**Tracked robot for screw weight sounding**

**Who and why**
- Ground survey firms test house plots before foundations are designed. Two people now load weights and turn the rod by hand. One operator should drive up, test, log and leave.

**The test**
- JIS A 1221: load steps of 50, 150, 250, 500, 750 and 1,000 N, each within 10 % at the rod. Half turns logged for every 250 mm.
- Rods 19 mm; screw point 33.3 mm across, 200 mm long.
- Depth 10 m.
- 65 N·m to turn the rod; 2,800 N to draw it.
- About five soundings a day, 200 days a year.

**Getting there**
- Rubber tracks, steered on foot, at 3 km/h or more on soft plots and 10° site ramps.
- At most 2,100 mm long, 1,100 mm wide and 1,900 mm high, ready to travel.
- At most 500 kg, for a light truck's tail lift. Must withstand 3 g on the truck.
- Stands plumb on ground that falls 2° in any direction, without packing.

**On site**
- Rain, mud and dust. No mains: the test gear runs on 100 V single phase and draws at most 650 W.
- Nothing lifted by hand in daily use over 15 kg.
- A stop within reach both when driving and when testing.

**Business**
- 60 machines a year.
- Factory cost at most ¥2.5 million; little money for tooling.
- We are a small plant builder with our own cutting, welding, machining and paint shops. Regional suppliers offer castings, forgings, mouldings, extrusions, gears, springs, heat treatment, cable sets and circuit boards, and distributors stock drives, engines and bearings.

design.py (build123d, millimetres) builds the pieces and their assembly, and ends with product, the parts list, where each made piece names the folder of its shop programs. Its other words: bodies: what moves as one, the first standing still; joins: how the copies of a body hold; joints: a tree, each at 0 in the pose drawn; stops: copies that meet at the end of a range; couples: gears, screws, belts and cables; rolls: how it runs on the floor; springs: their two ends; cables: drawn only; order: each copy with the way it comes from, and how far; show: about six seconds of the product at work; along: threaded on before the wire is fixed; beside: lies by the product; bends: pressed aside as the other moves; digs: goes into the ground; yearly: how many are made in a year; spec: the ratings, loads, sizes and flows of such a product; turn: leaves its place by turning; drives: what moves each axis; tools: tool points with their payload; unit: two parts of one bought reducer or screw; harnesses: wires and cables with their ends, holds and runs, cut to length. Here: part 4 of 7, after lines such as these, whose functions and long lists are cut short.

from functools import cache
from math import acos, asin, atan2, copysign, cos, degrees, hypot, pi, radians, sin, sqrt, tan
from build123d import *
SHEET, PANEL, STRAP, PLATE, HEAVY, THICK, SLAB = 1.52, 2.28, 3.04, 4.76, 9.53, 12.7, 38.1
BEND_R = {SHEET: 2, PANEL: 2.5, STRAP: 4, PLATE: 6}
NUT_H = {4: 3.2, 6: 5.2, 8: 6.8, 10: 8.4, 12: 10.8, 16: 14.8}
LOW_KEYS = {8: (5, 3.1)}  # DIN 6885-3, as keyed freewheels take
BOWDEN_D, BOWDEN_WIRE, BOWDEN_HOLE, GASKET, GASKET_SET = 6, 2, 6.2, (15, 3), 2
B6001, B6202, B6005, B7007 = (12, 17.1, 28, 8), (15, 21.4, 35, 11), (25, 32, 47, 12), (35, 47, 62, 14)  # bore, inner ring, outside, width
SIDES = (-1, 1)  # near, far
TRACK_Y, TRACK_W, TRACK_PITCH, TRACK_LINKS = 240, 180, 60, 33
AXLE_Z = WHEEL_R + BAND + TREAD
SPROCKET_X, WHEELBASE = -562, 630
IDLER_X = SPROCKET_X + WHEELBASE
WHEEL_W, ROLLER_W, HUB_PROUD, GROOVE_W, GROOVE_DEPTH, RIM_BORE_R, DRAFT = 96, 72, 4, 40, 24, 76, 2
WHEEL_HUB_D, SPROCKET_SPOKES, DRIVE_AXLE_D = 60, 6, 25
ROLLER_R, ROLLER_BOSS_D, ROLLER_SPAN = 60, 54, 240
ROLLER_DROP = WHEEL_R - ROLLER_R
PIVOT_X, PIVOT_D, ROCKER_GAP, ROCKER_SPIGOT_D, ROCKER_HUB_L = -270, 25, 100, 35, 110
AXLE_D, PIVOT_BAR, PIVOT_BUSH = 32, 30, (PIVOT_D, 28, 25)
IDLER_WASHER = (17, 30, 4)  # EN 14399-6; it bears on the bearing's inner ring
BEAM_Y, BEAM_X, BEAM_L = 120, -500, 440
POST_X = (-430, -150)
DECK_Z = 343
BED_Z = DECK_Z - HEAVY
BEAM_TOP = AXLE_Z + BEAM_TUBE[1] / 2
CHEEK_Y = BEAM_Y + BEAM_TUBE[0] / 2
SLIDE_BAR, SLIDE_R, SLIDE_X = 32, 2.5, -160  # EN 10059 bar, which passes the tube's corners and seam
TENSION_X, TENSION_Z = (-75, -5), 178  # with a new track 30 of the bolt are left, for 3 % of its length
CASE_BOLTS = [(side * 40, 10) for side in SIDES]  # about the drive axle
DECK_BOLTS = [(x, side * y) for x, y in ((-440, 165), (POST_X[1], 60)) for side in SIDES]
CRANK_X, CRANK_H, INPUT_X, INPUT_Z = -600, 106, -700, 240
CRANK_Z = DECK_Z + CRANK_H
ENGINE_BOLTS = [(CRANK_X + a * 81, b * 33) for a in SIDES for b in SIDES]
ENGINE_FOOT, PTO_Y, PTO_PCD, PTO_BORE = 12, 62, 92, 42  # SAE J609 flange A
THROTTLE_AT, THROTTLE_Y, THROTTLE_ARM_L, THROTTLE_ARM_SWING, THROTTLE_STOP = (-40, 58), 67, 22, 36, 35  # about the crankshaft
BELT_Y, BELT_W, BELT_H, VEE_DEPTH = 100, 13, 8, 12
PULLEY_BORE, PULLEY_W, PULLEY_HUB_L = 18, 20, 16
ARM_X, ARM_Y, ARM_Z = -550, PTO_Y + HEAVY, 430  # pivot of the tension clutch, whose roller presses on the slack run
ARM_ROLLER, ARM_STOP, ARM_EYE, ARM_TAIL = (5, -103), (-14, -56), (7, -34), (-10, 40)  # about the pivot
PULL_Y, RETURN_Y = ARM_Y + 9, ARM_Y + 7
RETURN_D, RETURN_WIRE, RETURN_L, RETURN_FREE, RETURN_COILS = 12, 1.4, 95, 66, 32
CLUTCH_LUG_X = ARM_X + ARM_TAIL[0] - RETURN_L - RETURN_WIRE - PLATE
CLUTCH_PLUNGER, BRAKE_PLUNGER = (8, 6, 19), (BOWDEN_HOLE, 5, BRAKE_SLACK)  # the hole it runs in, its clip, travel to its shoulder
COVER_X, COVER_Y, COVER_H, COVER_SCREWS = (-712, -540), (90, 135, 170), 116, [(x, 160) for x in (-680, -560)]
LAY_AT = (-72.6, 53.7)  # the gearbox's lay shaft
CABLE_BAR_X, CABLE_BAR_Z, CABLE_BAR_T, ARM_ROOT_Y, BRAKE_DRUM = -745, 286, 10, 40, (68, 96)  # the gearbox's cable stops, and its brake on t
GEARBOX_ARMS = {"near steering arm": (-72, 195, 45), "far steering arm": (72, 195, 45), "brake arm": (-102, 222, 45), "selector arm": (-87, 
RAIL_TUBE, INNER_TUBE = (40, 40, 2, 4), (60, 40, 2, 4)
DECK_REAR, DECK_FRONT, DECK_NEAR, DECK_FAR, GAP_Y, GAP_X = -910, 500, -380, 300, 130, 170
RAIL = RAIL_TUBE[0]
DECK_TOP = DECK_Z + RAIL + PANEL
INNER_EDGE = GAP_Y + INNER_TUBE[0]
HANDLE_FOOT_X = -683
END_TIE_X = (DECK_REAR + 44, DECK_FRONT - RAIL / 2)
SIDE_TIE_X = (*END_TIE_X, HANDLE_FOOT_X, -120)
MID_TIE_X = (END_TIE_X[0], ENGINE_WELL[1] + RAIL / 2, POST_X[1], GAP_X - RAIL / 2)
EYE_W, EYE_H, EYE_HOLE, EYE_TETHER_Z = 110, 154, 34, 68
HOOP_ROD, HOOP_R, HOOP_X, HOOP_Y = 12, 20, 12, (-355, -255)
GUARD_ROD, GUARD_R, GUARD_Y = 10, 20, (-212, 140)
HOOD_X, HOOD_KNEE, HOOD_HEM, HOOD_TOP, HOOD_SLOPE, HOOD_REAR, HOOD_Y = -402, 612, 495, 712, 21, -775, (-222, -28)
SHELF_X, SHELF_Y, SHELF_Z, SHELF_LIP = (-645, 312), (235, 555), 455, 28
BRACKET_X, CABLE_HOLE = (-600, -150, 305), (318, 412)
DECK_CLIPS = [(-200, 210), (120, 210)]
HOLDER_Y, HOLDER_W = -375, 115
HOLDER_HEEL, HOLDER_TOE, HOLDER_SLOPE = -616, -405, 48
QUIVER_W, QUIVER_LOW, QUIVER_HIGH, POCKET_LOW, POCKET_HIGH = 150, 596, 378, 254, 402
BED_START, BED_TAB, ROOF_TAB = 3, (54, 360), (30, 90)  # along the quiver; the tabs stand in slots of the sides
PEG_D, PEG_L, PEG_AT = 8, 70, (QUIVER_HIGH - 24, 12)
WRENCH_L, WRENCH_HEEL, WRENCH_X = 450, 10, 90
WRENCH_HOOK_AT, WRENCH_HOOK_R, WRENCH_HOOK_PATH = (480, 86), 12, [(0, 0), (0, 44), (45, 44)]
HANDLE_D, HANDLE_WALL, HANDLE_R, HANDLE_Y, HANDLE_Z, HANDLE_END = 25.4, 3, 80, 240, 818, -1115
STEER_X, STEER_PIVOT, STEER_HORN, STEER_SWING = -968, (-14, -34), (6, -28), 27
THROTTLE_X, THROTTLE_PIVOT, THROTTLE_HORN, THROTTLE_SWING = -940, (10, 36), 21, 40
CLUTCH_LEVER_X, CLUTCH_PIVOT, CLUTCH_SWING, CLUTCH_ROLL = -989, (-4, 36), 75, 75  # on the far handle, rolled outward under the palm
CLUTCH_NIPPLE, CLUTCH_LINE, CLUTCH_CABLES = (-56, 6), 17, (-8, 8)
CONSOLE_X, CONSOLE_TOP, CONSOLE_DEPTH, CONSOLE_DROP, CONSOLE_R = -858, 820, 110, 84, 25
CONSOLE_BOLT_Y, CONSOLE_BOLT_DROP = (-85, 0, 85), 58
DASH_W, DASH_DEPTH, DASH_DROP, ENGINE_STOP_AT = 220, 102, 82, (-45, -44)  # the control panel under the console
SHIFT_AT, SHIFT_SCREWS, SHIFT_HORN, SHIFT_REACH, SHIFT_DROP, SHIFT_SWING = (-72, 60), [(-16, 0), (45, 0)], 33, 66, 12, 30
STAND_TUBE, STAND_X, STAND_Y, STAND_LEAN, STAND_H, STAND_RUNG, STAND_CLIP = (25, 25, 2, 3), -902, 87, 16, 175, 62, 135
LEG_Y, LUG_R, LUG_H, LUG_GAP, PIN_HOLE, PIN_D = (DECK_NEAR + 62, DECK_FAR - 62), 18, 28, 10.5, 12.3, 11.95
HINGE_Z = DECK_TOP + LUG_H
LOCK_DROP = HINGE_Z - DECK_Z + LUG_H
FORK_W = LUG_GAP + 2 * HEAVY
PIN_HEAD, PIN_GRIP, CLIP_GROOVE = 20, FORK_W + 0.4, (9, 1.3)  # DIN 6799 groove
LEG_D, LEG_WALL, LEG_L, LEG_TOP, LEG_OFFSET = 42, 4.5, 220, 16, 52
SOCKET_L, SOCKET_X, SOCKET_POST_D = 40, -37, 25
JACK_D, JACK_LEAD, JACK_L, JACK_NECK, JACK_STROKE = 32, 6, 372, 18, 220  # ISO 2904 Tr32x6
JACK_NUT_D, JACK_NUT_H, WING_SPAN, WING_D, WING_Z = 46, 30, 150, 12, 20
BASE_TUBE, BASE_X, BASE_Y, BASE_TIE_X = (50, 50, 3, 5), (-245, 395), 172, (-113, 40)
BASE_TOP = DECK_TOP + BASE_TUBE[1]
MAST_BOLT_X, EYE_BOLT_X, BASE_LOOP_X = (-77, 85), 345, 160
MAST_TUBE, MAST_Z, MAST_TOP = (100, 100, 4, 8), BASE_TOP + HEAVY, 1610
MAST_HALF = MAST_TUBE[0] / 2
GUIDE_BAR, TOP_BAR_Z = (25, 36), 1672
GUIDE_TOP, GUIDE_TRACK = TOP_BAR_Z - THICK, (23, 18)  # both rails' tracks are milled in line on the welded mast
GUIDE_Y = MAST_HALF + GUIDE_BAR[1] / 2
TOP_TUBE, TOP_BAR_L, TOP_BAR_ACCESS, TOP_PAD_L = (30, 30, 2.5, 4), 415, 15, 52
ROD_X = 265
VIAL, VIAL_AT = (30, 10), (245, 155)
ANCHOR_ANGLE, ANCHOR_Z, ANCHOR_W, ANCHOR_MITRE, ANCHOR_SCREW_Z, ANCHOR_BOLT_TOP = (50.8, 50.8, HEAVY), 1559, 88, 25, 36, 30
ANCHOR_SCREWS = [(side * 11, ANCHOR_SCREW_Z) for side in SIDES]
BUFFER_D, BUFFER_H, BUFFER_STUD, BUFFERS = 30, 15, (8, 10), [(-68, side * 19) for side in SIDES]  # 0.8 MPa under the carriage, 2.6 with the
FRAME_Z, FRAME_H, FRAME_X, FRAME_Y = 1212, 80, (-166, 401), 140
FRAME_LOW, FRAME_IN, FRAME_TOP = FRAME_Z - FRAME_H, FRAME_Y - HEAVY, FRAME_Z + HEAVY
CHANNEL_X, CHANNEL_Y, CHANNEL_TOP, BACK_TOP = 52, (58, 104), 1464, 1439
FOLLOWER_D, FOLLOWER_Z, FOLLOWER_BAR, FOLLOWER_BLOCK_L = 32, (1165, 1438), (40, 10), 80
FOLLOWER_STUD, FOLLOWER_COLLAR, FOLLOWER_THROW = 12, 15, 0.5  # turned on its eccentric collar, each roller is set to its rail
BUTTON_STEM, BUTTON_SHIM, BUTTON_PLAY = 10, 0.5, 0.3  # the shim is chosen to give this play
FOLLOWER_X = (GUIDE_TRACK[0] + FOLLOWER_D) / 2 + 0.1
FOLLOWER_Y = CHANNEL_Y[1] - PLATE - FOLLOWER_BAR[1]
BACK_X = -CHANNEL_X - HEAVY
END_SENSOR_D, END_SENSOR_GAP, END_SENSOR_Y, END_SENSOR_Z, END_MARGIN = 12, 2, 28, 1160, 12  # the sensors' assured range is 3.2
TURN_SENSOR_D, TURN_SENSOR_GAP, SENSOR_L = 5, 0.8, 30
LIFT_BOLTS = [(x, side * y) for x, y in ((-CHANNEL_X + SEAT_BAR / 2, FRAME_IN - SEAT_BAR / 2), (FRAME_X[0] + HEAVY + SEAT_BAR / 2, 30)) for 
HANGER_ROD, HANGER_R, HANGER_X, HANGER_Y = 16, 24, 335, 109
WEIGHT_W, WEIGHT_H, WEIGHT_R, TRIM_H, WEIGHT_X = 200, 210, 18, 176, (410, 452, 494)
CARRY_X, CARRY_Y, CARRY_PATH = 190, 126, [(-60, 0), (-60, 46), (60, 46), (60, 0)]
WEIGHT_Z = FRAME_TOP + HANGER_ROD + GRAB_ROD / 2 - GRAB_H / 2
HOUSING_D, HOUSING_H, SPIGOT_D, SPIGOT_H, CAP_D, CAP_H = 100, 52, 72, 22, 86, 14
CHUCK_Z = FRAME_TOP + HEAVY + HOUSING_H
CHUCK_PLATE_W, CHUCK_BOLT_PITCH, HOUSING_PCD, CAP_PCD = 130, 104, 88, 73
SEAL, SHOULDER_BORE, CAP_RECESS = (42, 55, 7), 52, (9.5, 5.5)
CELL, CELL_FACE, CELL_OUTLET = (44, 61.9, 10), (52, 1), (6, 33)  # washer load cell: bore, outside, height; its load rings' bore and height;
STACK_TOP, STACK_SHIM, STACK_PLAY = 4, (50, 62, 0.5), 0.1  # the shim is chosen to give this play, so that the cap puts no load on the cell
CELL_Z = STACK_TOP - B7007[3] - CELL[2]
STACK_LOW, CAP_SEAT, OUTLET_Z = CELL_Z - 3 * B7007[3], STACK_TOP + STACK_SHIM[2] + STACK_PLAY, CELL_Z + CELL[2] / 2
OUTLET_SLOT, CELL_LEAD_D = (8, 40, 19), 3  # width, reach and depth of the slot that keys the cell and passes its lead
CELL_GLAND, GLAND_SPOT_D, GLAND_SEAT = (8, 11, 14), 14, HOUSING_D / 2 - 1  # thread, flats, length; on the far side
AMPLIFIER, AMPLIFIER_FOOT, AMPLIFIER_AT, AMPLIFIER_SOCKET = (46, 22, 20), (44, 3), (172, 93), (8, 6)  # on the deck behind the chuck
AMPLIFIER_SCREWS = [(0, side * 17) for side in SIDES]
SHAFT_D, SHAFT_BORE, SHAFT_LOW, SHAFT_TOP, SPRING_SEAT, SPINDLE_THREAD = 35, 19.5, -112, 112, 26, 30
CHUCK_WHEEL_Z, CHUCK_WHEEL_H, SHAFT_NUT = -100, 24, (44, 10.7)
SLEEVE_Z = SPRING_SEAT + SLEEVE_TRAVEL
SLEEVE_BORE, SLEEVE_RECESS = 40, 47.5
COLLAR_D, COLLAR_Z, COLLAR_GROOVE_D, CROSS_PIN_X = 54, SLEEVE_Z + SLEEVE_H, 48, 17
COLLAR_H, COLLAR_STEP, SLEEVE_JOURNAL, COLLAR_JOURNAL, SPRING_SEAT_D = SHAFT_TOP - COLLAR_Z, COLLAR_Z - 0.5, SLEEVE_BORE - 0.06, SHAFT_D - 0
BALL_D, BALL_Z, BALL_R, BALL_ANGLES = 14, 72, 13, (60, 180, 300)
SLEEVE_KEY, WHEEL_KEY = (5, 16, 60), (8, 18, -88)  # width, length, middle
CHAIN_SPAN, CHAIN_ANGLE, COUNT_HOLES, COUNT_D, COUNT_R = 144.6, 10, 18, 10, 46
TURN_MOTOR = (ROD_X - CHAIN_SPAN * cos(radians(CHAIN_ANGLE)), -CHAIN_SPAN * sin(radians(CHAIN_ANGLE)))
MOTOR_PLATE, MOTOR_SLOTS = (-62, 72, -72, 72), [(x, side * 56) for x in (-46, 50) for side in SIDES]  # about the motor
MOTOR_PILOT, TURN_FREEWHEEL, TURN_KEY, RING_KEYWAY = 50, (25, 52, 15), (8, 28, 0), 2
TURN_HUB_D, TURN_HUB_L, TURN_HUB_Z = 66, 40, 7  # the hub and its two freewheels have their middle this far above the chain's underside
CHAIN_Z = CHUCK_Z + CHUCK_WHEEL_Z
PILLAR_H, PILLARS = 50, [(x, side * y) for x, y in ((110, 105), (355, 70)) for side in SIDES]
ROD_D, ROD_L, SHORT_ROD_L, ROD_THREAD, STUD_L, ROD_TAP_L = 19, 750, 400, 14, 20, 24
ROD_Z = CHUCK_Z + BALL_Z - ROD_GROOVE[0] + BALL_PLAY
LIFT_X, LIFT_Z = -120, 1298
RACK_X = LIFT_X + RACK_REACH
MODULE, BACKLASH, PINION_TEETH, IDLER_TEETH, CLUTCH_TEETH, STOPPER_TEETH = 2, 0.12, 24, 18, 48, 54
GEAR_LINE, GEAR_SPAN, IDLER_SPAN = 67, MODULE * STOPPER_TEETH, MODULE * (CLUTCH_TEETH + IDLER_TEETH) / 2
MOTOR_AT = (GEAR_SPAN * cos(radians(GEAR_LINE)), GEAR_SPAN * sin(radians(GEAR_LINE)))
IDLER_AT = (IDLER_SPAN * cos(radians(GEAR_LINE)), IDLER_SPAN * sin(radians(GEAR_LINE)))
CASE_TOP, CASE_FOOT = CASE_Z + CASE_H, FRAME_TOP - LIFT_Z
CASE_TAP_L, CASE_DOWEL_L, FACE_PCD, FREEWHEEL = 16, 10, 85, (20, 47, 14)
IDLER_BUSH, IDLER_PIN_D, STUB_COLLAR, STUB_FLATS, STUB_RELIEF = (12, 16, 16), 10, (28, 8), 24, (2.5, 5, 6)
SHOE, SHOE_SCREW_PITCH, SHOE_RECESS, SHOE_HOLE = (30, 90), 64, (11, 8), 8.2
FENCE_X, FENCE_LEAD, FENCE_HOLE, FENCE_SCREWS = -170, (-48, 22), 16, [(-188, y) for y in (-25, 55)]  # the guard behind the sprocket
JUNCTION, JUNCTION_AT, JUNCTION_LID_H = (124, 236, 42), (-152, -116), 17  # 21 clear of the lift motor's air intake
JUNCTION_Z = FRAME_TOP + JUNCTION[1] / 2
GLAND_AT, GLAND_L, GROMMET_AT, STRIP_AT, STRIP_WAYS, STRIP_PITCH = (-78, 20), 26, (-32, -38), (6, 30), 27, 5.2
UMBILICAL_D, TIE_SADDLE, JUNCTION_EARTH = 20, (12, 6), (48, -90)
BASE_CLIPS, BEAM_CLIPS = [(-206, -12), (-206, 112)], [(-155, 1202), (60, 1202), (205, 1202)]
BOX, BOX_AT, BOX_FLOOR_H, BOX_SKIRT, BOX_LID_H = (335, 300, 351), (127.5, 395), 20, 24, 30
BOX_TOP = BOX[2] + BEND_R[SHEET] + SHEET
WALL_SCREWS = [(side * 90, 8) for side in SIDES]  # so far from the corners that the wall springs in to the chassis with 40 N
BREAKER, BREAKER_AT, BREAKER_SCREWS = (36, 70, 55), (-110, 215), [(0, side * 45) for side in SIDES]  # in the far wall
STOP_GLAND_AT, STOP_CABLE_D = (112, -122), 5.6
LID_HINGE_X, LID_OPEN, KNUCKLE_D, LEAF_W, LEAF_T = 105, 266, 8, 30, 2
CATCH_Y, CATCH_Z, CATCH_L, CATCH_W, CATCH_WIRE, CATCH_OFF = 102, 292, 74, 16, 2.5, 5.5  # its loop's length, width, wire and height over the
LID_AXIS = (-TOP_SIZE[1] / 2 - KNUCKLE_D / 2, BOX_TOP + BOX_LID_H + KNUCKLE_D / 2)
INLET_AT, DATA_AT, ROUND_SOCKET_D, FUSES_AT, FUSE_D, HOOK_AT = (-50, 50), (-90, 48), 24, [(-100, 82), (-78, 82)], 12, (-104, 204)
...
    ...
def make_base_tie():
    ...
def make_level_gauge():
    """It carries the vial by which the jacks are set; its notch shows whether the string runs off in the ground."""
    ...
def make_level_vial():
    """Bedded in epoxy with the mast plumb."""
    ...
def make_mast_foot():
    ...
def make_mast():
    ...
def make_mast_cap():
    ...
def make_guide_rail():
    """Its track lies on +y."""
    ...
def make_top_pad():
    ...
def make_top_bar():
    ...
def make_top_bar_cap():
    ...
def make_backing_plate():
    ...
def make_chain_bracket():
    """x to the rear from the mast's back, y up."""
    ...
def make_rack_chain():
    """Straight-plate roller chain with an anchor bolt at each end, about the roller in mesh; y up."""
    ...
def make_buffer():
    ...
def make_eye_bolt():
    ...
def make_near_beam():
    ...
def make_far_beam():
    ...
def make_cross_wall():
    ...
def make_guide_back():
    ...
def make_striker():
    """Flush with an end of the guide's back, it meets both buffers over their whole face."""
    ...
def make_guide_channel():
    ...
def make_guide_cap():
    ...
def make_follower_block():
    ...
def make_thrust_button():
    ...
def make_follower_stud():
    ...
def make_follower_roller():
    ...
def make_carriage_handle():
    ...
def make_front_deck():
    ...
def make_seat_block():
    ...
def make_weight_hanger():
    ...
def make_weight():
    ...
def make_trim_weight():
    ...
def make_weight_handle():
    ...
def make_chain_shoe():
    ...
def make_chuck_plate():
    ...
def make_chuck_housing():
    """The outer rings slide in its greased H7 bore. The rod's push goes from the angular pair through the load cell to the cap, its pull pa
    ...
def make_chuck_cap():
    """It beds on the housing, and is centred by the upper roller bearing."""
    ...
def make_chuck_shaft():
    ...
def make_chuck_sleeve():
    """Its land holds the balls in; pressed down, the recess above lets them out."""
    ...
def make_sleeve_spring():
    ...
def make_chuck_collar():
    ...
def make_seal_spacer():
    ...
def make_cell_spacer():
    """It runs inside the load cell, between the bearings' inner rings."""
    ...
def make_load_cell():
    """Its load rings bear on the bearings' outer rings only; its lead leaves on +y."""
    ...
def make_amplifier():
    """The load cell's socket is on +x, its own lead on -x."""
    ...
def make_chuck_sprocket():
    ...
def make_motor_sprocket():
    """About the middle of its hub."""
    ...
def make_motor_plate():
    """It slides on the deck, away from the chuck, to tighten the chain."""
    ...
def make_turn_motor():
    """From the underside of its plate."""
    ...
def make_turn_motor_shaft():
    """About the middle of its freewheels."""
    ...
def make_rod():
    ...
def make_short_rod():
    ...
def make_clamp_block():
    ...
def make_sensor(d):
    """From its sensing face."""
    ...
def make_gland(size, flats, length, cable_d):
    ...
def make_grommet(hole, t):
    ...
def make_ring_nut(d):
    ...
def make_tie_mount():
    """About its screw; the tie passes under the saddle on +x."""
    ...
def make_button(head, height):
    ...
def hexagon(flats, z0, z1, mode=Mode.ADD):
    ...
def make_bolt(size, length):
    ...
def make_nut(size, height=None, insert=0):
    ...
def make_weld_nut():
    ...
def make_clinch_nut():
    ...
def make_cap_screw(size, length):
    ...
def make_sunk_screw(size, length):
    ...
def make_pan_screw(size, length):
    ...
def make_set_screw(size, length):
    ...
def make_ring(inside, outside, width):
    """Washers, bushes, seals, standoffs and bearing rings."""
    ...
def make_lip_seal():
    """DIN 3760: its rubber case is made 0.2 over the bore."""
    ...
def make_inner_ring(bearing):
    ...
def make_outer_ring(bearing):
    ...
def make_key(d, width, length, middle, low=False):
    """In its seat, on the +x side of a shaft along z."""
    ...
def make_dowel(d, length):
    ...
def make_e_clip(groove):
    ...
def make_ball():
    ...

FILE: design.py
@cache
def make_collar_ring():
    with BuildPart() as piece:
        Torus(COLLAR_GROOVE_D / 2 + 2, 2)
    return piece.part


@cache
def make_shaft_nut():
    with BuildPart() as piece:
        pipe(SHAFT_NUT[0], SPINDLE_THREAD, SHAFT_NUT[1])
        with PolarLocations(SHAFT_NUT[0] / 2, 4):
            Box(4, 5, 20, mode=CUT)
    return piece.part


@cache
def make_pillar():
    with BuildPart() as piece:
        hexagon(10, 0, PILLAR_H)
        drum(6, -8, 0)
        holes(6, MIDDLE, PILLAR_H - 14)
    return piece.part


@cache
def make_bumper(height):
    with BuildPart() as piece:
        spun([(0, 0), (10, 0), (7, height, 3), (0, height)])
    return piece.part


# ======== Places. A facing turns a piece's z to that side; on the four upright ones its y points up.
UP, DOWN = Rot(0, 0, 0), Rot(180, 0, 0)
NEAR, FORE = Plane.XZ.location, Plane.YZ.location
FAR, AFT = Rot(0, 0, 180) * NEAR, Rot(0, 0, 180) * FORE
OUT, IN, ENDS = {-1: NEAR, 1: FAR}, {-1: FAR, 1: NEAR}, {-1: AFT, 1: FORE}


def spin(angle):
    return Rot(0, 0, angle)


def lift(z):
    return Pos(0, 0, z)


def at(spots, z, facing=UP, within=UP):
    return [within * Pos(x, y, z) * facing for x, y in spots]


def pair(x, y, z):
    """On both sides, facing outward."""
    return [Pos(x, side * y, z) * OUT[side] for side in SIDES]


def meshing(angle, teeth, line, other):
    """The turn that meshes a gear of other teeth with one that stands at angle; line points from that one to it."""
    return line + 180 + 180 / other + (line - angle) * teeth / other


SPROCKETS, IDLERS, ROCKERS = (pair(x, TRACK_Y, AXLE_Z) for x in (SPROCKET_X, IDLER_X, PIVOT_X))
ROLLERS = [rocker * Pos(side * ROLLER_SPAN / 2, -ROLLER_DROP) for rocker in ROCKERS for side in SIDES]
IDLER_BEARINGS = [wheel * lift(z) for wheel in IDLERS for z in (-WHEEL_W / 2, WHEEL_W / 2 - B6005[3])]
ROLLER_BEARINGS = [wheel * lift(z) for wheel in ROLLERS for z in (-ROLLER_W / 2, ROLLER_W / 2 - B6202[3])]
ROCKER_STOPS = [place for end in SIDES for place in pair(PIVOT_X + end * rocker_stop_x(), CHEEK_Y, AXLE_Z)]
ENGINE = Pos(CRANK_X, 0, CRANK_Z) * NEAR
LAY = Pos(SPROCKET_X, 0, AXLE_Z) * NEAR * Pos(*LAY_AT)
PULLEYS = [Pos(x, BELT_Y, z) * FAR for x, z in ((CRANK_X, CRANK_Z), (INPUT_X, INPUT_Z))]

ARM_SCREWS = [Pos(ARM_X + x, ARM_Y, ARM_Z + z) * FAR for x, z in ((0, 0), ARM_STOP)]
ARM_PULL = Pos(ARM_X + ARM_EYE[0], ARM_Y + HEAVY + BOWDEN_WIRE / 2, ARM_Z + ARM_EYE[1])
ARM_HOOK = Pos(ARM_X + ARM_TAIL[0] - RETURN_WIRE / 2, RETURN_Y, ARM_Z + ARM_TAIL[1])
CLUTCH_SEAT, BRAKE_SEAT = Pos(CLUTCH_LUG_X, PULL_Y, ARM_Z + ARM_EYE[1]) * FORE, Pos(CABLE_BAR_X, GEARBOX_ARMS["brake arm"][0], CABLE_BAR_Z) * DOWN
JOCKEY = Pos(ARM_X + ARM_ROLLER[0], ARM_Y + 0.25 + HEAVY, ARM_Z + ARM_ROLLER[1]) * FAR
PTO = Pos(CRANK_X, PTO_Y, CRANK_Z) * FAR
BELT_KEEPERS = [Pos(SPROCKET_X + x, CHEEK_Y, AXLE_Z + z) * FAR for x, z in keeper_spots()]
THROTTLE_ARM = ENGINE * Pos(*THROTTLE_AT, -THROTTLE_Y) * spin(THROTTLE_ARM_SWING / 2 - 90) * DOWN
ARMS = {name: Pos(CABLE_BAR_X + length, y, z) * NEAR * (UP if y < 0 else DOWN) for name, (y, z, length) in GEARBOX_ARMS.items()}
RAIL_Z = DECK_Z + RAIL / 2
OUTER_Y, INNER_Y = (DECK_NEAR + RAIL / 2, DECK_FAR - RAIL / 2), [side * (GAP_Y + INNER_TUBE[0] / 2) for side in SIDES]
EYES = [Pos(x, y, DECK_Z) * OUT[side] for x in (DECK_FRONT - EYE_W / 2, DECK_REAR + EYE_W / 2) for side, y in zip(SIDES, (DECK_NEAR, DECK_FAR))]
GUARD_BARS = [(guard_path()[0][0], HOOD_HEM + 15 - DECK_TOP), polar(180, 180 - HOOD_SLOPE, guard_path()[1])]
HOLDER = Pos(HOLDER_HEEL, HOLDER_Y + HOLDER_W, DECK_TOP) * NEAR
STAND = Pos(STAND_X, 0, CONSOLE_TOP) * Rot(0, STAND_LEAN, 0)
UMBILICAL_CLIP = STAND * Pos(0, STAND_TUBE[1] / 2 - STAND_Y, STAND_CLIP) * Rot(0, -STAND_LEAN - 20, 0) * FAR * spin(-90)
STEERING = [Pos(STEER_X, side * HANDLE_Y, HANDLE_Z) * NEAR for side in SIDES]
THROTTLE_PERCH, CLUTCH_PERCH = Pos(THROTTLE_X, -HANDLE_Y, HANDLE_Z) * NEAR, Pos(CLUTCH_LEVER_X, HANDLE_Y, HANDLE_Z) * Rot(-CLUTCH_ROLL, 0, 0) * NEAR
THROTTLE_LEVER, CLUTCH_LEVER = THROTTLE_PERCH * Pos(*THROTTLE_PIVOT), CLUTCH_PERCH * Pos(*CLUTCH_PIVOT)
CONSOLE = Pos(CONSOLE_X, 0, CONSOLE_TOP)
CONSOLE_BOLTS = [CONSOLE * Pos(0, y, -CONSOLE_BOLT_DROP) * FORE for y in CONSOLE_BOLT_Y]
SHIFT, ENGINE_STOP = CONSOLE * Pos(*SHIFT_AT, -DASH_DROP - SHIFT_DROP), CONSOLE * Pos(-DASH_DEPTH, *ENGINE_STOP_AT) * AFT
STOP_CLIPS = at(DECK_CLIPS, DECK_TOP, spin(90))


def gearbox_arm(name):
    y, _, length = GEARBOX_ARMS[name]
    return ARMS[name] * make_control_arm(abs(y), length)


def holder_wall(start, angle):
    return HOLDER * Pos(*start, HOLDER_W) * spin(angle) * Rot(-90, 0, 0)


def leaning_rod(across, depth):
    """The shoulder of a rod that stands on its stud on the quiver's floor, across from its bed, and lies on the lip; z points down the rod."""
    lip, radius = (QUIVER_LOW - 1.2, SHEET + 3), ROD_D / 2
    foot = SHEET + (ROD_THREAD / 2 - 1) * (across - lip[1] - radius) / hypot(lip[0], across)
    tilt = degrees(atan2(across - lip[1], lip[0] - foot) - asin(radius / hypot(lip[0] - foot, across - lip[1])))
    return HOLDER * Pos(*quiver(foot, across), depth) * spin(HOLDER_SLOPE - tilt) * Rot(0, -90, 0) * lift(-STUD_L)


ROOF = holder_wall(quiver(SHEET, QUIVER_W - SHEET), HOLDER_SLOPE)
SPARE_RODS = [leaning_rod(across, depth) for across, depth in ((139, 48), (72, 92), (66, 70), (60, 26))]
HEEL_TO_HOOK = Vector(quiver(WRENCH_HOOK_AT[0], -WRENCH_HOOK_PATH[1][1])) - Vector(WRENCH_X, SHEET + WRENCH_HEEL)
WRENCH = HOLDER * Pos(WRENCH_X, SHEET + WRENCH_HEEL,
                      HOLDER_W / 2) * spin(degrees(atan2(HEEL_TO_HOOK.Y, HEEL_TO_HOOK.X) + asin((WRENCH_HEEL + PEG_D / 2) / HEEL_TO_HOOK.length)))

# Outriggers: near front, far front, near rear, far rear
CORNERS = [Pos(x, y, HINGE_Z) * spin(turn) for x, turn in ((END_TIE_X[1], 0), (END_TIE_X[0], 180)) for y in LEG_Y]
FOLDED = (True, False, True, True)
LEGS = [corner * Rot(0, -90 * folded_up, 0) for corner, folded_up in zip(CORNERS, FOLDED)]
NUT_SEATS = [leg * Pos(LEG_OFFSET, 0, LEG_TOP - LEG_L - JACK_NUT_H) for leg in LEGS]
JACK_OUT = [1 if folded_up else HINGE_Z + LEG_TOP - LEG_L - JACK_NUT_H - JACK_NECK - PLATE for folded_up in FOLDED]  # thread below the nut
WING_TURN = (45, -46, -45, 45)
PINS = [Pos(corner.position) * (NEAR if k % 2 else FAR) * lift(-FORK_W / 2) for k, corner in enumerate(CORNERS)]
LOCK_PINS = [lift(-LOCK_DROP) * pin for pin in PINS]
SOCKETS = [corner * Pos(SOCKET_X, 0, LEG_OFFSET) * Rot(roll, 0, 0) for corner, roll in zip(CORNERS, (0, 0, 90, -90))]  # the rear wing screws point inward
WING_SCREWS = [socket * lift(JACK_D / 2) for socket in SOCKETS]

FOLLOWER_BLOCKS = [place for z in FOLLOWER_Z for place in pair(0, FOLLOWER_Y, z)]
FOLLOWERS = [place * Pos(side * FOLLOWER_X, -FOLLOWER_THROW) for place in FOLLOWER_BLOCKS for side in SIDES]
SHOE_SCREWS = [Pos(BACK_X, 0, LIFT_Z + side * SHOE_SCREW_PITCH / 2) * AFT for side in SIDES]
CHUCK = Pos(ROD_X, 0, CHUCK_Z)
SPINDLE = CHUCK * spin(CHAIN_ANGLE)
CHUCK_BEARINGS = [CHUCK * lift(z) for z in (*(STACK_LOW + k * B7007[3] for k in range(3)), CELL_Z + CELL[2])]
CELL_EXIT, AMPLIFIER_SEAT = CHUCK * lift(OUTLET_Z) * FAR, Pos(*AMPLIFIER_AT, FRAME_TOP)
AMPLIFIER_ENDS = [AMPLIFIER_SEAT * Pos(side * (AMPLIFIER[0] / 2 + AMPLIFIER_SOCKET[1]), 0, AMPLIFIER[2] / 2) * ENDS[side] for side in SIDES]
MOTOR_SEAT, MOTOR_WHEEL = Pos(*TURN_MOTOR, FRAME_TOP), Pos(*TURN_MOTOR, CHAIN_Z + TURN_HUB_Z) * spin(CHAIN_ANGLE)
RING_KEY_X = (TURN_FREEWHEEL[1] - TURN_FREEWHEEL[0]) / 2 - RING_KEYWAY + LOW_KEYS[TURN_KEY[0]][1]  # from the inner rings' key to the outer rings'
STRING = Pos(ROD_X, 0, ROD_Z) * spin(CHAIN_ANGLE)
END_SENSORS = [Pos(-MAST_HALF - END_SENSOR_GAP, side * END_SENSOR_Y, END_SENSOR_Z) * AFT for side in SIDES]
TURN_SENSOR = Pos(ROD_X, COUNT_R, CHAIN_Z - TURN_SENSOR_GAP) * DOWN
GUARD_Z = FRAME_Z - PILLAR_H - PANEL
UNIT = Pos(LIFT_X, 0, LIFT_Z) * FAR
PINION = UNIT * Pos(*MOTOR_AT)
IDLER_TURN = meshing(0, PINION_TEETH, GEAR_LINE + 180, IDLER_TEETH)
IDLER_GEAR = UNIT * Pos(*IDLER_AT, CASE_TOP - 0.1 - IDLER_BUSH[2]) * spin(IDLER_TURN)
CLUTCH_GEAR = UNIT * spin(meshing(IDLER_TURN, IDLER_TEETH, GEAR_LINE + 180, CLUTCH_TEETH))
OUTPUT = UNIT * spin(meshing(0, STOPPER_TEETH, GEAR_LINE + 180, STOPPER_TEETH))
CLIMBER = UNIT * spin(180)
LEAD_GROMMET = Pos(FENCE_X - PANEL, 0, FRAME_TOP) * FORE * Pos(*FENCE_LEAD)
TERMINALS = Pos(*JUNCTION_AT, JUNCTION_Z) * NEAR
TERMINAL_LID = TERMINALS * lift(JUNCTION[2] + BEND_R[SHEET] + SHEET)
GLAND = TERMINALS * Pos(-JUNCTION[0] / 2, *GLAND_AT) * AFT
LOOM_CLIPS = [*at(BASE_CLIPS, FRAME_TOP, spin(180)), *(Pos(x, FRAME_Y, z) * FAR * spin(-90) for x, z in BEAM_CLIPS)]
CONTROL = Pos(*BOX_AT, SHELF_Z)
FLOOR, DESK = CONTROL * lift(BOX_FLOOR_H), CONTROL * lift(BOX_TOP)
WALL_PLACES = [CONTROL * place for x, z in WALL_SCREWS for place in pair(x, BOX[1] / 2, z)]
PLUGS = CONTROL * Pos(BOX[0] / 2 + GASKET_SET + PLATE, 0) * FORE
EARTHS = [*at(EARTH_STUDS, 0, UP, FLOOR), DESK * Pos(*DESK_EARTH, -SHEET) * DOWN, TERMINALS * Pos(*JUNCTION_EARTH, SHEET),
          CONTROL * Pos(WALL_EARTH[0], BOX[1] / 2 - SHEET, WALL_EARTH[1]) * NEAR]
MAINS_CLIPS = [*(CONTROL * Pos(x, SHEET - BOX[1] / 2, z) * FAR * spin(-90) for x, z in MAINS_TIES[0]),
               *(CONTROL * Pos(SHEET - BOX[0] / 2, y, z) * FORE * spin(-90) for y, z in MAINS_TIES[1])]
CATCHES = [CONTROL * Pos(end * BOX[0] / 2, CATCH_Y, CATCH_Z) * ENDS[end] for end in SIDES]
CORD_CLIP = PLUGS * Pos(*HOOK_AT) * spin(90)
BREAKER_FACE, STOP_GLAND = CONTROL * Pos(BREAKER_AT[0], BOX[1] / 2, BREAKER_AT[1]) * FAR, FLOOR * Pos(*STOP_GLAND_AT, -PANEL) * DOWN
LID_PIN = CONTROL * Pos(0, *LID_AXIS)
LID = LID_PIN * Rot(LID_OPEN, 0, 0)
KEEPERS = [LID * LID_PIN.inverse() * place for place in CATCHES]
OPEN_LID = LID * Pos(0, -LID_AXIS[0], -KNUCKLE_D / 2) * DOWN
BUMPER_DROP = 200
BUMPER_H = -LID_AXIS[0] - BOX[1] / 2 + KNUCKLE_D / 2 + (BUMPER_DROP - 4.5) * tan(radians(270 - LID_OPEN))
POWER = Pos(*GENERATOR_AT, SHELF_Z)
POWER_SIDE = POWER * Pos(0, -GENERATOR[1] / 2) * NEAR
CORD_PLUG, MAINS_PLUG = PLUGS * Pos(*INLET_AT, 3), POWER_SIDE * Pos(*OUTLET_AT) * spin(-90)

if __name__ == "__main__":
    assembly = Compound(children=[
        *[Pos(BEAM_X, side * BEAM_Y, AXLE_Z) * FORE * make_track_beam() for side in SIDES],  # Track beam
        Pos(PIVOT_X, 0, AXLE_Z) * NEAR * make_pivot_shaft(),  # Pivot shaft-1
        *[place * make_rocker_stop() for place in ROCKER_STOPS],  # Rocker stop
        *[place * make_stop_pad() for place in ROCKER_STOPS],  # Stop pad
        *[Pos(x, side * BEAM_Y, BEAM_TOP) * make_frame_post() for x in POST_X for side in SIDES],  # Frame post
        *[Pos(SPROCKET_X, y, AXLE_Z) * NEAR * make_frame_cheek() for y in (-CHEEK_Y, CHEEK_Y + PLATE)],  # Frame cheek
        *[Pos(SPROCKET_X, y, AXLE_Z) * NEAR * make_tail_doubler() for y in (PLATE - CHEEK_Y, CHEEK_Y)],  # Tail doubler
        lift(BED_Z) * make_engine_bed(),  # Engine bed-1
        Pos(POST_X[1], 0, BED_Z) * make_bolster(),  # Bolster-1
        *[Pos(SLIDE_X, side * BEAM_Y, AXLE_Z) * FORE * make_tension_slide() for side in SIDES],  # Tension slide
        Pos(IDLER_X, 0, AXLE_Z) * NEAR * make_front_axle(),  # Front axle-1
        *[Pos(x, side * BEAM_Y, z) * FORE * make_tension_lug() for x, z in zip(TENSION_X, (BEAM_TOP, AXLE_Z + SLIDE_BAR / 2)) for side in SIDES],  # Tension lug
        *[Pos(TENSION_X[1] + HEAVY, side * BEAM_Y, TENSION_Z) * FORE * make_bolt(12, 120) for side in SIDES],  # Tension bolt
        *[Pos(x, side * BEAM_Y, TENSION_Z) * way * make_nut(12) for x, way in ((TENSION_X[1], AFT), (TENSION_X[0] + HEAVY, FORE), (TENSION_X[0], AFT)) for side in SIDES],  # Tension nut
        Pos(SPROCKET_X, 0, AXLE_Z) * NEAR * make_transaxle(),  # Transaxle-1
        *[place * make_drive_axle() for place in SPROCKETS],  # Drive axle
        PULLEYS[1] * make_pulley_shaft(30),  # Input shaft-1
        LAY * make_lay_gear(),  # Lay gear-1
        *[gearbox_arm(f"{side} steering arm") for side in ("near", "far")],  # Steering arm
        gearbox_arm("brake arm"),  # Brake arm-1
        gearbox_arm("selector arm"),  # Selector arm-1
        *[Pos(SPROCKET_X + x, side * (CHEEK_Y + PLATE), AXLE_Z + z) * OUT[side] * make_bolt(10, 20) for side in SIDES for x, z in CASE_BOLTS],  # Transaxle bolt
        *[place * make_key(DRIVE_AXLE_D, 8, 50, 0) for place in SPROCKETS],  # Axle key
        *[place * make_drive_sprocket() for place in SPROCKETS],  # Drive sprocket
        *[place * lift(WHEEL_W / 2) * make_ring(13.5, 44, 4) for place in SPROCKETS],  # Hub washer
        *[place * lift(WHEEL_W / 2 + 4) * make_bolt(12, 25) for place in SPROCKETS],  # Hub bolt
        *[place * make_idler_wheel() for place in IDLERS],  # Idler wheel
        *[place * lift(B6005[3] - WHEEL_W / 2) * make_idler_spacer() for place in IDLERS],  # Idler spacer
        *[place * make_inner_ring(B6005) for place in IDLER_BEARINGS],  # Idler bearing inner
        *[place * make_outer_ring(B6005) for place in IDLER_BEARINGS],  # Idler bearing outer
        *[place * lift(WHEEL_W / 2) * make_ring(*IDLER_WASHER) for place in IDLERS],  # Idler washer
        *[place * lift(WHEEL_W / 2 + IDLER_WASHER[2]) * make_nut(16, insert=4.8) for place in IDLERS],  # Idler nut
        *[place * make_rocker_hub() for place in ROCKERS],  # Rocker hub
        *[place * lift(z) * make_ring(*PIVOT_BUSH) for place in ROCKERS for z in (-ROCKER_HUB_L / 2, ROCKER_HUB_L / 2 - PIVOT_BUSH[2])],  # Pivot bush
        *[place * lift(z) * make_rocker_plate() for place in ROCKERS for z in (-ROCKER_GAP / 2 - PLATE, ROCKER_GAP / 2)],  # Rocker plate
        *[place * lift(ROCKER_HUB_L / 2 + 0.2) * make_ring(13, 37, 3) for place in ROCKERS],  # Pivot washer
        *[place * lift(ROCKER_HUB_L / 2 + 3.2) * make_nut(12, insert=3.6) for place in ROCKERS],  # Pivot nut
        *[place * make_track_roller() for place in ROLLERS],  # Track roller
        *[place * lift(B6202[3] - ROLLER_W / 2) * make_roller_sleeve() for place in ROLLERS],  # Roller sleeve
        *[place * make_roller_axle() for place in ROLLERS],  # Roller axle
        *[place * make_inner_ring(B6202) for place in ROLLER_BEARINGS],  # Roller bearing inner
        *[place * make_outer_ring(B6202) for place in ROLLER_BEARINGS],  # Roller bearing outer
        *[place * way * lift(ROLLER_W / 2) * make_roller_spacer() for place in ROLLERS for way in (DOWN, UP)],  # Roller spacer
        *[place * way * lift(ROCKER_GAP / 2 + PLATE) * make_ring(13, 24, 2.5) for place in ROLLERS for way in (DOWN, UP)],  # Roller washer
        *[place * way * lift(ROCKER_GAP / 2 + PLATE + 2.5) * make_nut(12, insert=3.6) for place in ROLLERS for way in (DOWN, UP)],  # Roller nut
        *[Pos(SPROCKET_X, side * TRACK_Y, AXLE_Z) * NEAR * make_track() for side in SIDES],  # Track
        ENGINE * make_engine(),  # Engine-1
        ENGINE * make_fuel_tank(),  # Fuel tank-1
        ENGINE * make_air_cleaner(),  # Air cleaner-1
        PULLEYS[0] * make_pulley_shaft(80),  # Crankshaft-1
        THROTTLE_ARM * make_control_arm(THROTTLE_Y, THROTTLE_ARM_L),  # Throttle arm-1
        *[place * make_bolt(8, 35) for place in at(ENGINE_BOLTS, BED_Z, DOWN)],  # Engine bolt
        *[place * make_nut(8, insert=2.4) for place in at(ENGINE_BOLTS, DECK_Z + ENGINE_FOOT)],  # Engine nut
        PTO * make_clutch_bracket(),  # Clutch bracket-1
        Pos(CLUTCH_LUG_X, 0, ARM_Z) * FORE * make_clutch_lug(),  # Clutch lug-1
        *[place * make_sunk_screw(8, 25) for place in at(ring(PTO_PCD), HEAVY, UP, PTO)],  # Flange screw
        PULLEYS[0] * make_engine_pulley(),  # Engine pulley-1
        PULLEYS[1] * make_input_pulley(),  # Input pulley-1
        *[place * make_key(PULLEY_BORE, 6, 25, PULLEY_HUB_L / 2) for place in PULLEYS],  # Pulley key
        *[place * Pos(-PULLEY_BORE / 2 - 10, 0, (PULLEY_W + PULLEY_HUB_L) / 2) * AFT * make_set_screw(6, 10) for place in PULLEYS],  # Pulley screw
        Pos(CRANK_X, BELT_Y, CRANK_Z) * NEAR * make_vee_belt(),  # Vee belt-1
        *[place * lift(z) * make_belt_keeper() for place, z in zip(BELT_KEEPERS, (-PLATE, 0))],  # Belt keeper
        *[place * lift(PLATE) * make_weld_nut() for place in BELT_KEEPERS],  # Keeper nut
        Pos(ARM_X, ARM_Y + 0.25 + HEAVY, ARM_Z) * NEAR * make_clutch_arm(),  # Clutch arm-1
        *[place * make_shoulder_screw() for place in ARM_SCREWS],  # Arm screw
        ARM_HOOK * AFT * make_return_spring(),  # Return spring-1
        CLUTCH_SEAT * DOWN * make_clutch_spring(),  # Clutch spring-1
        CLUTCH_SEAT * make_clutch_plunger(),  # Clutch plunger-1
        CLUTCH_SEAT * lift(PLATE) * spin(180) * make_e_clip(CLUTCH_PLUNGER[1]),  # Clutch plunger clip-1
        BRAKE_SEAT * DOWN * make_brake_spring(),  # Brake spring-1
        BRAKE_SEAT * make_brake_plunger(),  # Brake plunger-1
        BRAKE_SEAT * lift(CABLE_BAR_T) * make_e_clip(BRAKE_PLUNGER[1]),  # Brake plunger clip-1
        JOCKEY * make_jockey_stud(),  # Jockey stud-1
        JOCKEY * make_jockey_roller(),  # Jockey roller-1

        *[Pos(DECK_REAR + PANEL, y, RAIL_Z) * FORE * make_outer_rail() for y in OUTER_Y],  # Outer rail
        *[Pos(DECK_REAR + PANEL, y, RAIL_Z) * FORE * spin(180 * (y < 0)) * make_inner_rail() for y in INNER_Y],  # Inner rail
        *[Pos(x, y, RAIL_Z) * FORE * make_outer_rail_cap() for x in (DECK_FRONT - PANEL, DECK_REAR) for y in OUTER_Y],  # Outer rail cap

        *[Pos(x, y, RAIL_Z) * FORE * make_inner_rail_cap() for x in (DECK_FRONT - PANEL, DECK_REAR) for y in INNER_Y],  # Inner rail cap
        *[Pos(x, DECK_NEAR + RAIL, RAIL_Z) * FAR * make_near_tie() for x in SIDE_TIE_X],  # Near tie
        *[Pos(x, INNER_EDGE, RAIL_Z) * FAR * make_far_tie() for x in SIDE_TIE_X],  # Far tie
        *[Pos(x, -GAP_Y, RAIL_Z) * FAR * make_middle_tie() for x in MID_TIE_X],  # Middle tie
        *[Pos(x, y, DECK_Z) * make_deck_sleeve() for _, x, y in deck_holes()],  # Deck sleeve
        lift(DECK_TOP - PANEL) * make_deck_plate(),  # Deck plate-1
        *[place * make_clinch_nut() for place in at(COVER_SCREWS, DECK_TOP - PANEL, DOWN)],  # Cover nut
        *[place * make_clinch_nut() for place in at(DECK_CLIPS, DECK_TOP - PANEL, DOWN)],  # Deck nut
        *[place * make_lifting_eye() for place in EYES],  # Lifting eye
        *[Pos(HOOP_X, y, DECK_TOP) * NEAR * make_deck_hoop() for y in HOOP_Y],  # Deck hoop
        *[Pos(DECK_FRONT - 80, y, DECK_Z) * NEAR * spin(180) * make_lashing_loop() for y in OUTER_Y],  # Lashing loop
        *[Pos(HOOD_X, y, DECK_TOP) * NEAR * make_guard_hoop() for y in GUARD_Y],  # Guard hoop
        *[Pos(HOOD_X + x, GUARD_Y[0] + GUARD_ROD / 2, DECK_TOP + z) * FAR * make_guard_bar() for x, z in GUARD_BARS],  # Guard bar
        Pos(HOOD_X, HOOD_Y[1], DECK_TOP) * NEAR * make_engine_hood(),  # Engine hood-1
        *[Pos(x, 0, DECK_TOP) * FORE * make_shelf_bracket() for x in BRACKET_X],  # Shelf bracket
        lift(SHELF_Z) * make_shelf(),  # Shelf-1
        *[Pos(x, *CABLE_HOLE) * FORE * make_grommet(40, PLATE) for x in BRACKET_X[1:]],  # Shelf grommet
        *[place * make_bolt(10, 55) for place in at(DECK_BOLTS, DECK_TOP)],  # Deck bolt
        lift(DECK_TOP) * make_belt_cover(),  # Belt cover-1
        *[place * make_pan_screw(4, 8) for place in at(COVER_SCREWS, DECK_TOP + SHEET)],  # Cover screw
        *[place * make_tie_mount() for place in STOP_CLIPS],  # Deck tie mount
        *[place * lift(2) * make_pan_screw(4, 8) for place in STOP_CLIPS],  # Deck screw
        *[HOLDER * lift(z) * make_holder_side() for z in (HOLDER_W - SHEET, 0)],  # Holder side
        HOLDER * make_holder_wrap(),  # Holder wrap-1
        holder_wall(quiver(BED_START), HOLDER_SLOPE) * make_quiver_bed(),  # Quiver bed-1
        ROOF * make_quiver_roof(),  # Quiver roof-1
        ROOF * Pos(*PEG_AT, SHEET) * make_holder_peg(),  # Holder peg-1
        HOLDER * Pos(*quiver(WRENCH_HOOK_AT[0]), WRENCH_HOOK_AT[1]) * spin(HOLDER_SLOPE + 180) * Rot(0, 90, 0) * make_wrench_hook(),  # Wrench hook-1
        holder_wall(bin_corner(), 90) * make_bin_wall(),  # Bin wall-1
        HOLDER * make_edge_trim(0),  # Quiver trim-1
        HOLDER * make_edge_trim(1),  # Pocket trim-1
        WRENCH * make_pipe_wrench(),  # Pipe wrench-1
        *[place * make_rod() for place in SPARE_RODS],  # Spare rod
        *[SPARE_RODS[0] * lift(-ROD_L - k * SHORT_ROD_L) * make_short_rod() for k in range(2)],  # Spare short rod

        *[Pos(HANDLE_FOOT_X, side * HANDLE_Y, DECK_TOP) * make_handle_foot() for side in SIDES],  # Handle foot
        *[Pos(HANDLE_FOOT_X, side * HANDLE_Y, DECK_TOP + THICK) * NEAR * make_handle_tube() for side in SIDES],  # Handle tube
        *[place * make_bolt(12, 55) for place in at(handle_bolts(), DECK_Z, DOWN)],  # Handle bolt
        CONSOLE * make_console(),  # Console-1
        CONSOLE_BOLTS[1] * make_console_plate(),  # Console plate-1
        CONSOLE * make_control_panel(),  # Control panel-1
        *[place * make_bolt(8, 16) for place in CONSOLE_BOLTS],  # Console bolt
        *[place * lift(-STRAP - PANEL) * DOWN * make_weld_nut() for place in CONSOLE_BOLTS],  # Console nut
        SHIFT * lift(SHIFT_DROP) * make_shift_base(),  # Shift base-1
        SHIFT * make_shift_lever(),  # Shift lever-1
        *[place * make_cap_screw(5, 10) for place in at(shift_screws(), PANEL - DASH_DROP, UP, CONSOLE)],  # Shift screw
        ENGINE_STOP * make_button(40, 27),  # Engine stop-1
        ENGINE_STOP * lift(-PANEL) * DOWN * make_ring_nut(22),  # Engine stop nut-1
        *[STAND * Pos(0, side * STAND_Y) * make_stand_post() for side in SIDES],  # Stand post
        STAND * Pos(0, STAND_TUBE[1] / 2 - STAND_Y, STAND_RUNG) * FAR * make_stand_rung(),  # Stand rung-1
        Pos(STAND_X + STAND_H * tan(radians(STAND_LEAN)), 0, CONSOLE_TOP + STAND_H) * make_stand_rest(),  # Stand rest-1
        *[Pos(HANDLE_END, side * HANDLE_Y, HANDLE_Z) * FORE * make_grip() for side in SIDES],  # Grip
        *[place * make_lever_perch(STEER_PIVOT, STEER_HORN[1]) for place in STEERING],  # Steering perch
        *[place * Pos(*STEER_PIVOT) * make_steering_lever() for place in STEERING],  # Steering lever
        THROTTLE_PERCH * make_lever_perch(THROTTLE_PIVOT, THROTTLE_HORN),  # Throttle perch-1
        THROTTLE_LEVER * make_throttle_lever(),  # Throttle lever-1
        CLUTCH_PERCH * make_lever_perch(CLUTCH_PIVOT, CLUTCH_LINE, CLUTCH_CABLES),  # Clutch perch-1
        CLUTCH_LEVER * spin(-CLUTCH_SWING) * make_clutch_lever(),  # Clutch lever-1

        *[corner * Pos(0, y, z) * NEAR * spin(turn) * make_hinge_lug() for z, turn in ((0, 0), (-LOCK_DROP, 180)) for corner in CORNERS for y in (-LUG_GAP / 2, FORK_W / 2)],  # Hinge lug
        *[corner * Pos(SOCKET_X, 0, -LUG_H) * make_socket_post() for corner in CORNERS],  # Socket post
        *[socket * Pos(-SOCKET_L / 2, 0) * FORE * make_stow_socket() for socket in SOCKETS],  # Stow socket
        *[socket * lift(LEG_D / 2) * make_weld_nut() for socket in SOCKETS],  # Weld nut
        *[place * make_wing_screw() for place in WING_SCREWS],  # Wing screw
        *[leg * Pos(0, HEAVY / 2) * NEAR * make_leg_plate() for leg in LEGS],  # Leg plate
        *[leg * Pos(LEG_OFFSET, 0, LEG_TOP - LEG_L) * make_leg_tube() for leg in LEGS],  # Leg tube
        *[place * make_hinge_pin() for place in PINS],  # Hinge pin
        *[place * lift(FORK_W + 0.5) * spin(-90) * make_e_clip(CLIP_GROOVE[0]) for place in PINS],  # Hinge clip
        *[place * make_lock_pin() for place in LOCK_PINS],  # Lock pin
        *[seat * spin(turn) * make_jack_nut() for seat, turn in zip(NUT_SEATS, WING_TURN)],  # Jack nut
        *[seat * lift(-out) * spin(turn + 180 - 360 * out / JACK_LEAD) * make_jack_screw() for seat, out, turn in zip(NUT_SEATS, JACK_OUT, WING_TURN)],  # Jack screw
        *[seat * lift(-out - JACK_NECK - PLATE) * make_jack_foot() for seat, out in zip(NUT_SEATS, JACK_OUT)],  # Jack foot
        Pos(*PAD_AT) * spin(PAD_TURN) * make_ground_pad(),  # Ground pad-1

        *[Pos(BASE_X[0], side * BASE_Y, DECK_TOP + BASE_TUBE[1] / 2) * FORE * make_base_leg() for side in SIDES],  # Base leg
        *[Pos(x, BASE_TUBE[0] / 2 - BASE_Y, DECK_TOP + BASE_TUBE[1] / 2) * FAR * make_base_tie() for x in BASE_TIE_X],  # Base tie
        *[Pos(x, side * BASE_Y, DECK_TOP) * make_base_sleeve() for x in (*MAST_BOLT_X, EYE_BOLT_X) for side in SIDES],  # Base sleeve
        *[Pos(BASE_LOOP_X, side * BASE_Y, BASE_TOP) * NEAR * make_lashing_loop() for side in SIDES],  # Base loop
        Pos(ROD_X, 0, BASE_TOP) * make_level_gauge(),  # Level gauge-1
        Pos(*VIAL_AT, BASE_TOP + STRAP) * make_level_vial(),  # Level vial-1
        *[Pos(EYE_BOLT_X, side * BASE_Y, BASE_TOP) * make_eye_bolt() for side in SIDES],  # Eye bolt
        *[Pos(EYE_BOLT_X, side * BASE_Y, DECK_Z) * DOWN * make_ring(10.5, 20, 2) for side in SIDES],  # Eye washer
        *[Pos(EYE_BOLT_X, side * BASE_Y, DECK_Z - 2) * DOWN * make_nut(10, insert=3) for side in SIDES],  # Eye nut
        lift(BASE_TOP) * make_mast_foot(),  # Mast foot-1
        lift(MAST_Z) * make_mast(),  # Mast-1
        Pos(MAST_TUBE[2] - MAST_HALF, 0, ANCHOR_Z) * FORE * make_backing_plate(),  # Backing plate-1
        lift(MAST_TOP - PANEL) * make_mast_cap(),  # Mast cap-1
        *[spin(turn) * Pos(0, GUIDE_Y, MAST_Z) * make_guide_rail() for turn in (180, 0)],  # Guide rail
        *[place * make_bolt(12, 120) for place in at(mast_bolts(), MAST_Z)],  # Mast bolt
        *[place * make_nut(12, insert=3.6) for place in at(mast_bolts(), DECK_Z, DOWN)],  # Mast nut
        Pos(0, -TOP_BAR_L / 2, TOP_BAR_Z + TOP_TUBE[1] / 2) * FAR * make_top_bar(),  # Top bar-1
        *[place * make_top_bar_cap() for place in pair(0, TOP_BAR_L / 2, TOP_BAR_Z + TOP_TUBE[1] / 2)],  # Top bar cap
        *[Pos(0, side * GUIDE_Y, GUIDE_TOP) * make_top_pad() for side in SIDES],  # Top pad
        *[Pos(0, side * GUIDE_Y, TOP_BAR_Z + TOP_TUBE[2]) * make_cap_screw(8, 30) for side in SIDES],  # Top bar screw
        Pos(-MAST_HALF, 0, ANCHOR_Z) * FAR * make_chain_bracket(),  # Chain bracket-1
        *[Pos(-MAST_HALF - ANCHOR_ANGLE[2], y, ANCHOR_Z + z) * AFT * make_cap_screw(8, 25) for y, z in ANCHOR_SCREWS],  # Bracket screw
        Pos(RACK_X, 0, LIFT_Z) * NEAR * make_rack_chain(),  # Rack chain-1
        *[Pos(RACK_X, 0, ANCHOR_Z + ANCHOR_ANGLE[2] + k * NUT_H[10]) * make_nut(10) for k in range(2)],  # Anchor nut
        *[place * make_buffer() for place in at(BUFFERS, MAST_Z) + at(BUFFERS, ANCHOR_Z, DOWN)],  # Buffer

        Pos(0, -FRAME_IN, FRAME_LOW) * NEAR * make_near_beam(),  # Near beam-1
        Pos(0, FRAME_Y, FRAME_LOW) * NEAR * make_far_beam(),  # Far beam-1
        *[Pos(x, 0, FRAME_LOW) * FORE * make_cross_wall() for x in (CHANNEL_X, FRAME_X[1] - HEAVY, FRAME_X[0])],  # Cross wall
        Pos(BACK_X, 0, FRAME_LOW) * FORE * make_guide_back(),  # Guide back-1
        *[Pos(BACK_X, 0, z) * make_striker() for z in (FRAME_LOW, BACK_TOP - HEAVY)],  # Striker
        *[lift(FRAME_LOW) * spin(turn) * make_guide_channel() for turn in (180, 0)],  # Guide channel
        *[lift(CHANNEL_TOP) * spin(turn) * make_guide_cap() for turn in (180, 0)],  # Guide cap
        *[place * make_follower_block() for place in FOLLOWER_BLOCKS],  # Follower block
        *[place * make_thrust_button() for place in FOLLOWER_BLOCKS],  # Thrust button
        *[place * DOWN * make_ring(BUTTON_STEM + 0.1, 16, BUTTON_SHIM) for place in FOLLOWER_BLOCKS],  # Button shim
        *[place * make_follower_stud() for place in FOLLOWERS],  # Follower stud
        *[place * make_follower_roller() for place in FOLLOWERS],  # Follower roller
        *[place * lift(CHANNEL_Y[1] - FOLLOWER_Y) * make_ring(13, 20, 2) for place in FOLLOWERS],  # Follower washer
        *[place * lift(CHANNEL_Y[1] - FOLLOWER_Y + 2) * make_nut(12, 6) for place in FOLLOWERS],  # Follower nut
        lift(FRAME_Z) * make_front_deck(),  # Front deck-1
        *[Pos(CARRY_X, side * CARRY_Y, FRAME_TOP) * NEAR * make_carriage_handle() for side in SIDES],  # Carriage handle
        *[place * make_seat_block() for place in at(LIFT_BOLTS[:2], FRAME_Z)],  # Seat block
        *[place * make_clamp_block() for place in at(LIFT_BOLTS[2:], FRAME_Z, DOWN)],  # Bolt block
        *[Pos(HANGER_X, side * HANGER_Y, FRAME_TOP + HANGER_ROD / 2) * NEAR * make_weight_hanger() for side in SIDES],  # Weight hanger
        Pos(WEIGHT_X[0], 0, WEIGHT_Z) * FORE * make_trim_weight(),  # Trim weight-1
        *[Pos(x, 0, WEIGHT_Z) * FORE * make_weight() for x in WEIGHT_X[1:]],  # Weight
        *[Pos(x + SLAB / 2, side * WEIGHT_W / 2, WEIGHT_Z) * ENDS[side] * make_weight_handle() for x in WEIGHT_X for side in SIDES],  # Weight handle
        Pos(BACK_X, 0, LIFT_Z) * AFT * make_chain_shoe(),  # Chain shoe-1
        *[place * make_ring(6.3, 8, SHOE_RECESS[1]) for place in SHOE_SCREWS],  # Shoe sleeve
        *[place * lift(SHOE_RECESS[1]) * make_cap_screw(6, 16) for place in SHOE_SCREWS],  # Shoe screw
        *[place * make_sensor(END_SENSOR_D) for place in END_SENSORS],  # Sensor
        TURN_SENSOR * make_sensor(TURN_SENSOR_D),  # Turn sensor-1
        *[Pos(BACK_X, side * END_SENSOR_Y, END_SENSOR_Z) * AFT * make_nut(END_SENSOR_D, 6) for side in SIDES],  # Sensor nut
        *[Pos(ROD_X, COUNT_R, z) * way * make_nut(TURN_SENSOR_D, 2.5) for z, way in ((GUARD_Z, DOWN), (GUARD_Z + PANEL, UP))],  # Turn sensor nut

        CHUCK * lift(-HOUSING_H) * DOWN * make_chuck_plate(),  # Chuck plate-1
        CHUCK * make_chuck_housing(),  # Chuck housing-1
        *[place * make_sunk_screw(5, 20) for place in at(ring(HOUSING_PCD, start=0), -HOUSING_H - HEAVY, DOWN, CHUCK)],  # Housing screw
        *[place * make_bolt(8, 20) for place in at(four(CHUCK_BOLT_PITCH, CHUCK_BOLT_PITCH), -HOUSING_H, UP, CHUCK)],  # Chuck bolt
        *[place * make_inner_ring(B7007) for place in CHUCK_BEARINGS[::3]],  # Roller race inner
        *[place * make_outer_ring(B7007) for place in CHUCK_BEARINGS[::3]],  # Roller race outer
        *[place * make_inner_ring(B7007) for place in CHUCK_BEARINGS[1:3]],  # Angular bearing inner
        *[place * make_outer_ring(B7007) for place in CHUCK_BEARINGS[1:3]],  # Angular bearing outer
        CHUCK * lift(CELL_Z) * make_load_cell(),  # Load cell-1
        SPINDLE * lift(CELL_Z) * make_cell_spacer(),  # Cell spacer-1
        CHUCK * lift(STACK_TOP) * make_ring(*STACK_SHIM),  # Stack shim-1
        CELL_EXIT * lift(GLAND_SEAT) * make_gland(*CELL_GLAND, CELL_LEAD_D),  # Cell gland-1
        AMPLIFIER_SEAT * make_amplifier(),  # Cell amplifier-1
        *[place * make_pan_screw(4, 10) for place in at(AMPLIFIER_SCREWS, AMPLIFIER_FOOT[1], UP, AMPLIFIER_SEAT)],  # Amplifier screw
        *[CHUCK * lift(z) * make_lip_seal() for z in (-HOUSING_H - SPIGOT_H, CAP_H - SEAL[2])],  # Lip seal
        CHUCK * make_chuck_cap(),  # Chuck cap-1
        *[place * make_cap_screw(5, 20) for place in at(ring(CAP_PCD), CAP_H - CAP_RECESS[1], UP, CHUCK)],  # Cap screw
        SPINDLE * make_chuck_shaft(),  # Chuck shaft-1
        SPINDLE * lift(SPRING_SEAT) * make_sleeve_spring(),  # Sleeve spring-1
        SPINDLE * make_key(SLEEVE_BORE, *SLEEVE_KEY),  # Sleeve key-1
        *[SPINDLE * Pos(*polar(BALL_R, angle), BALL_Z) * make_ball() for angle in BALL_ANGLES],  # Chuck ball
        SPINDLE * lift(SLEEVE_Z) * make_chuck_sleeve(),  # Chuck sleeve-1
        SPINDLE * lift(COLLAR_Z + COLLAR_H / 2) * make_chuck_collar(),  # Chuck collar-1
        *[SPINDLE * Pos(side * CROSS_PIN_X, 14, COLLAR_Z + COLLAR_H / 2) * NEAR * make_dowel(4, 28) for side in SIDES],  # Cross pin
        SPINDLE * lift(COLLAR_Z + COLLAR_H / 2) * make_collar_ring(),  # Collar ring-1
        SPINDLE * make_seal_spacer(),  # Seal spacer-1
        SPINDLE * make_key(SHAFT_D, *WHEEL_KEY),  # Chuck key-1

        SPINDLE * lift(CHUCK_WHEEL_Z) * make_chuck_sprocket(),  # Chuck sprocket-1
        SPINDLE * lift(CHUCK_WHEEL_Z) * DOWN * make_shaft_nut(),  # Shaft nut-1
        MOTOR_SEAT * make_motor_plate(),  # Motor plate-1
        MOTOR_SEAT * make_turn_motor(),  # Turn motor-1
        *[place * make_sunk_screw(8, 20) for place in at(ring(FACE_PCD), 0, DOWN, MOTOR_SEAT)],  # Motor plate screw
        MOTOR_WHEEL * make_turn_motor_shaft(),  # Turn motor shaft-1
        *[place * make_ring(8.4, 16, 1.6) for place in at(MOTOR_SLOTS, HEAVY, UP, MOTOR_SEAT)],  # Turn motor washer
        *[place * make_cap_screw(8, 20) for place in at(MOTOR_SLOTS, HEAVY + 1.6, UP, MOTOR_SEAT)],  # Turn motor screw
        MOTOR_WHEEL * make_motor_sprocket(),  # Motor sprocket-1
        *[MOTOR_WHEEL * Pos(x, 0) * make_key(TURN_FREEWHEEL[0], *TURN_KEY, low=True) for x in (0, RING_KEY_X)],  # Turn key
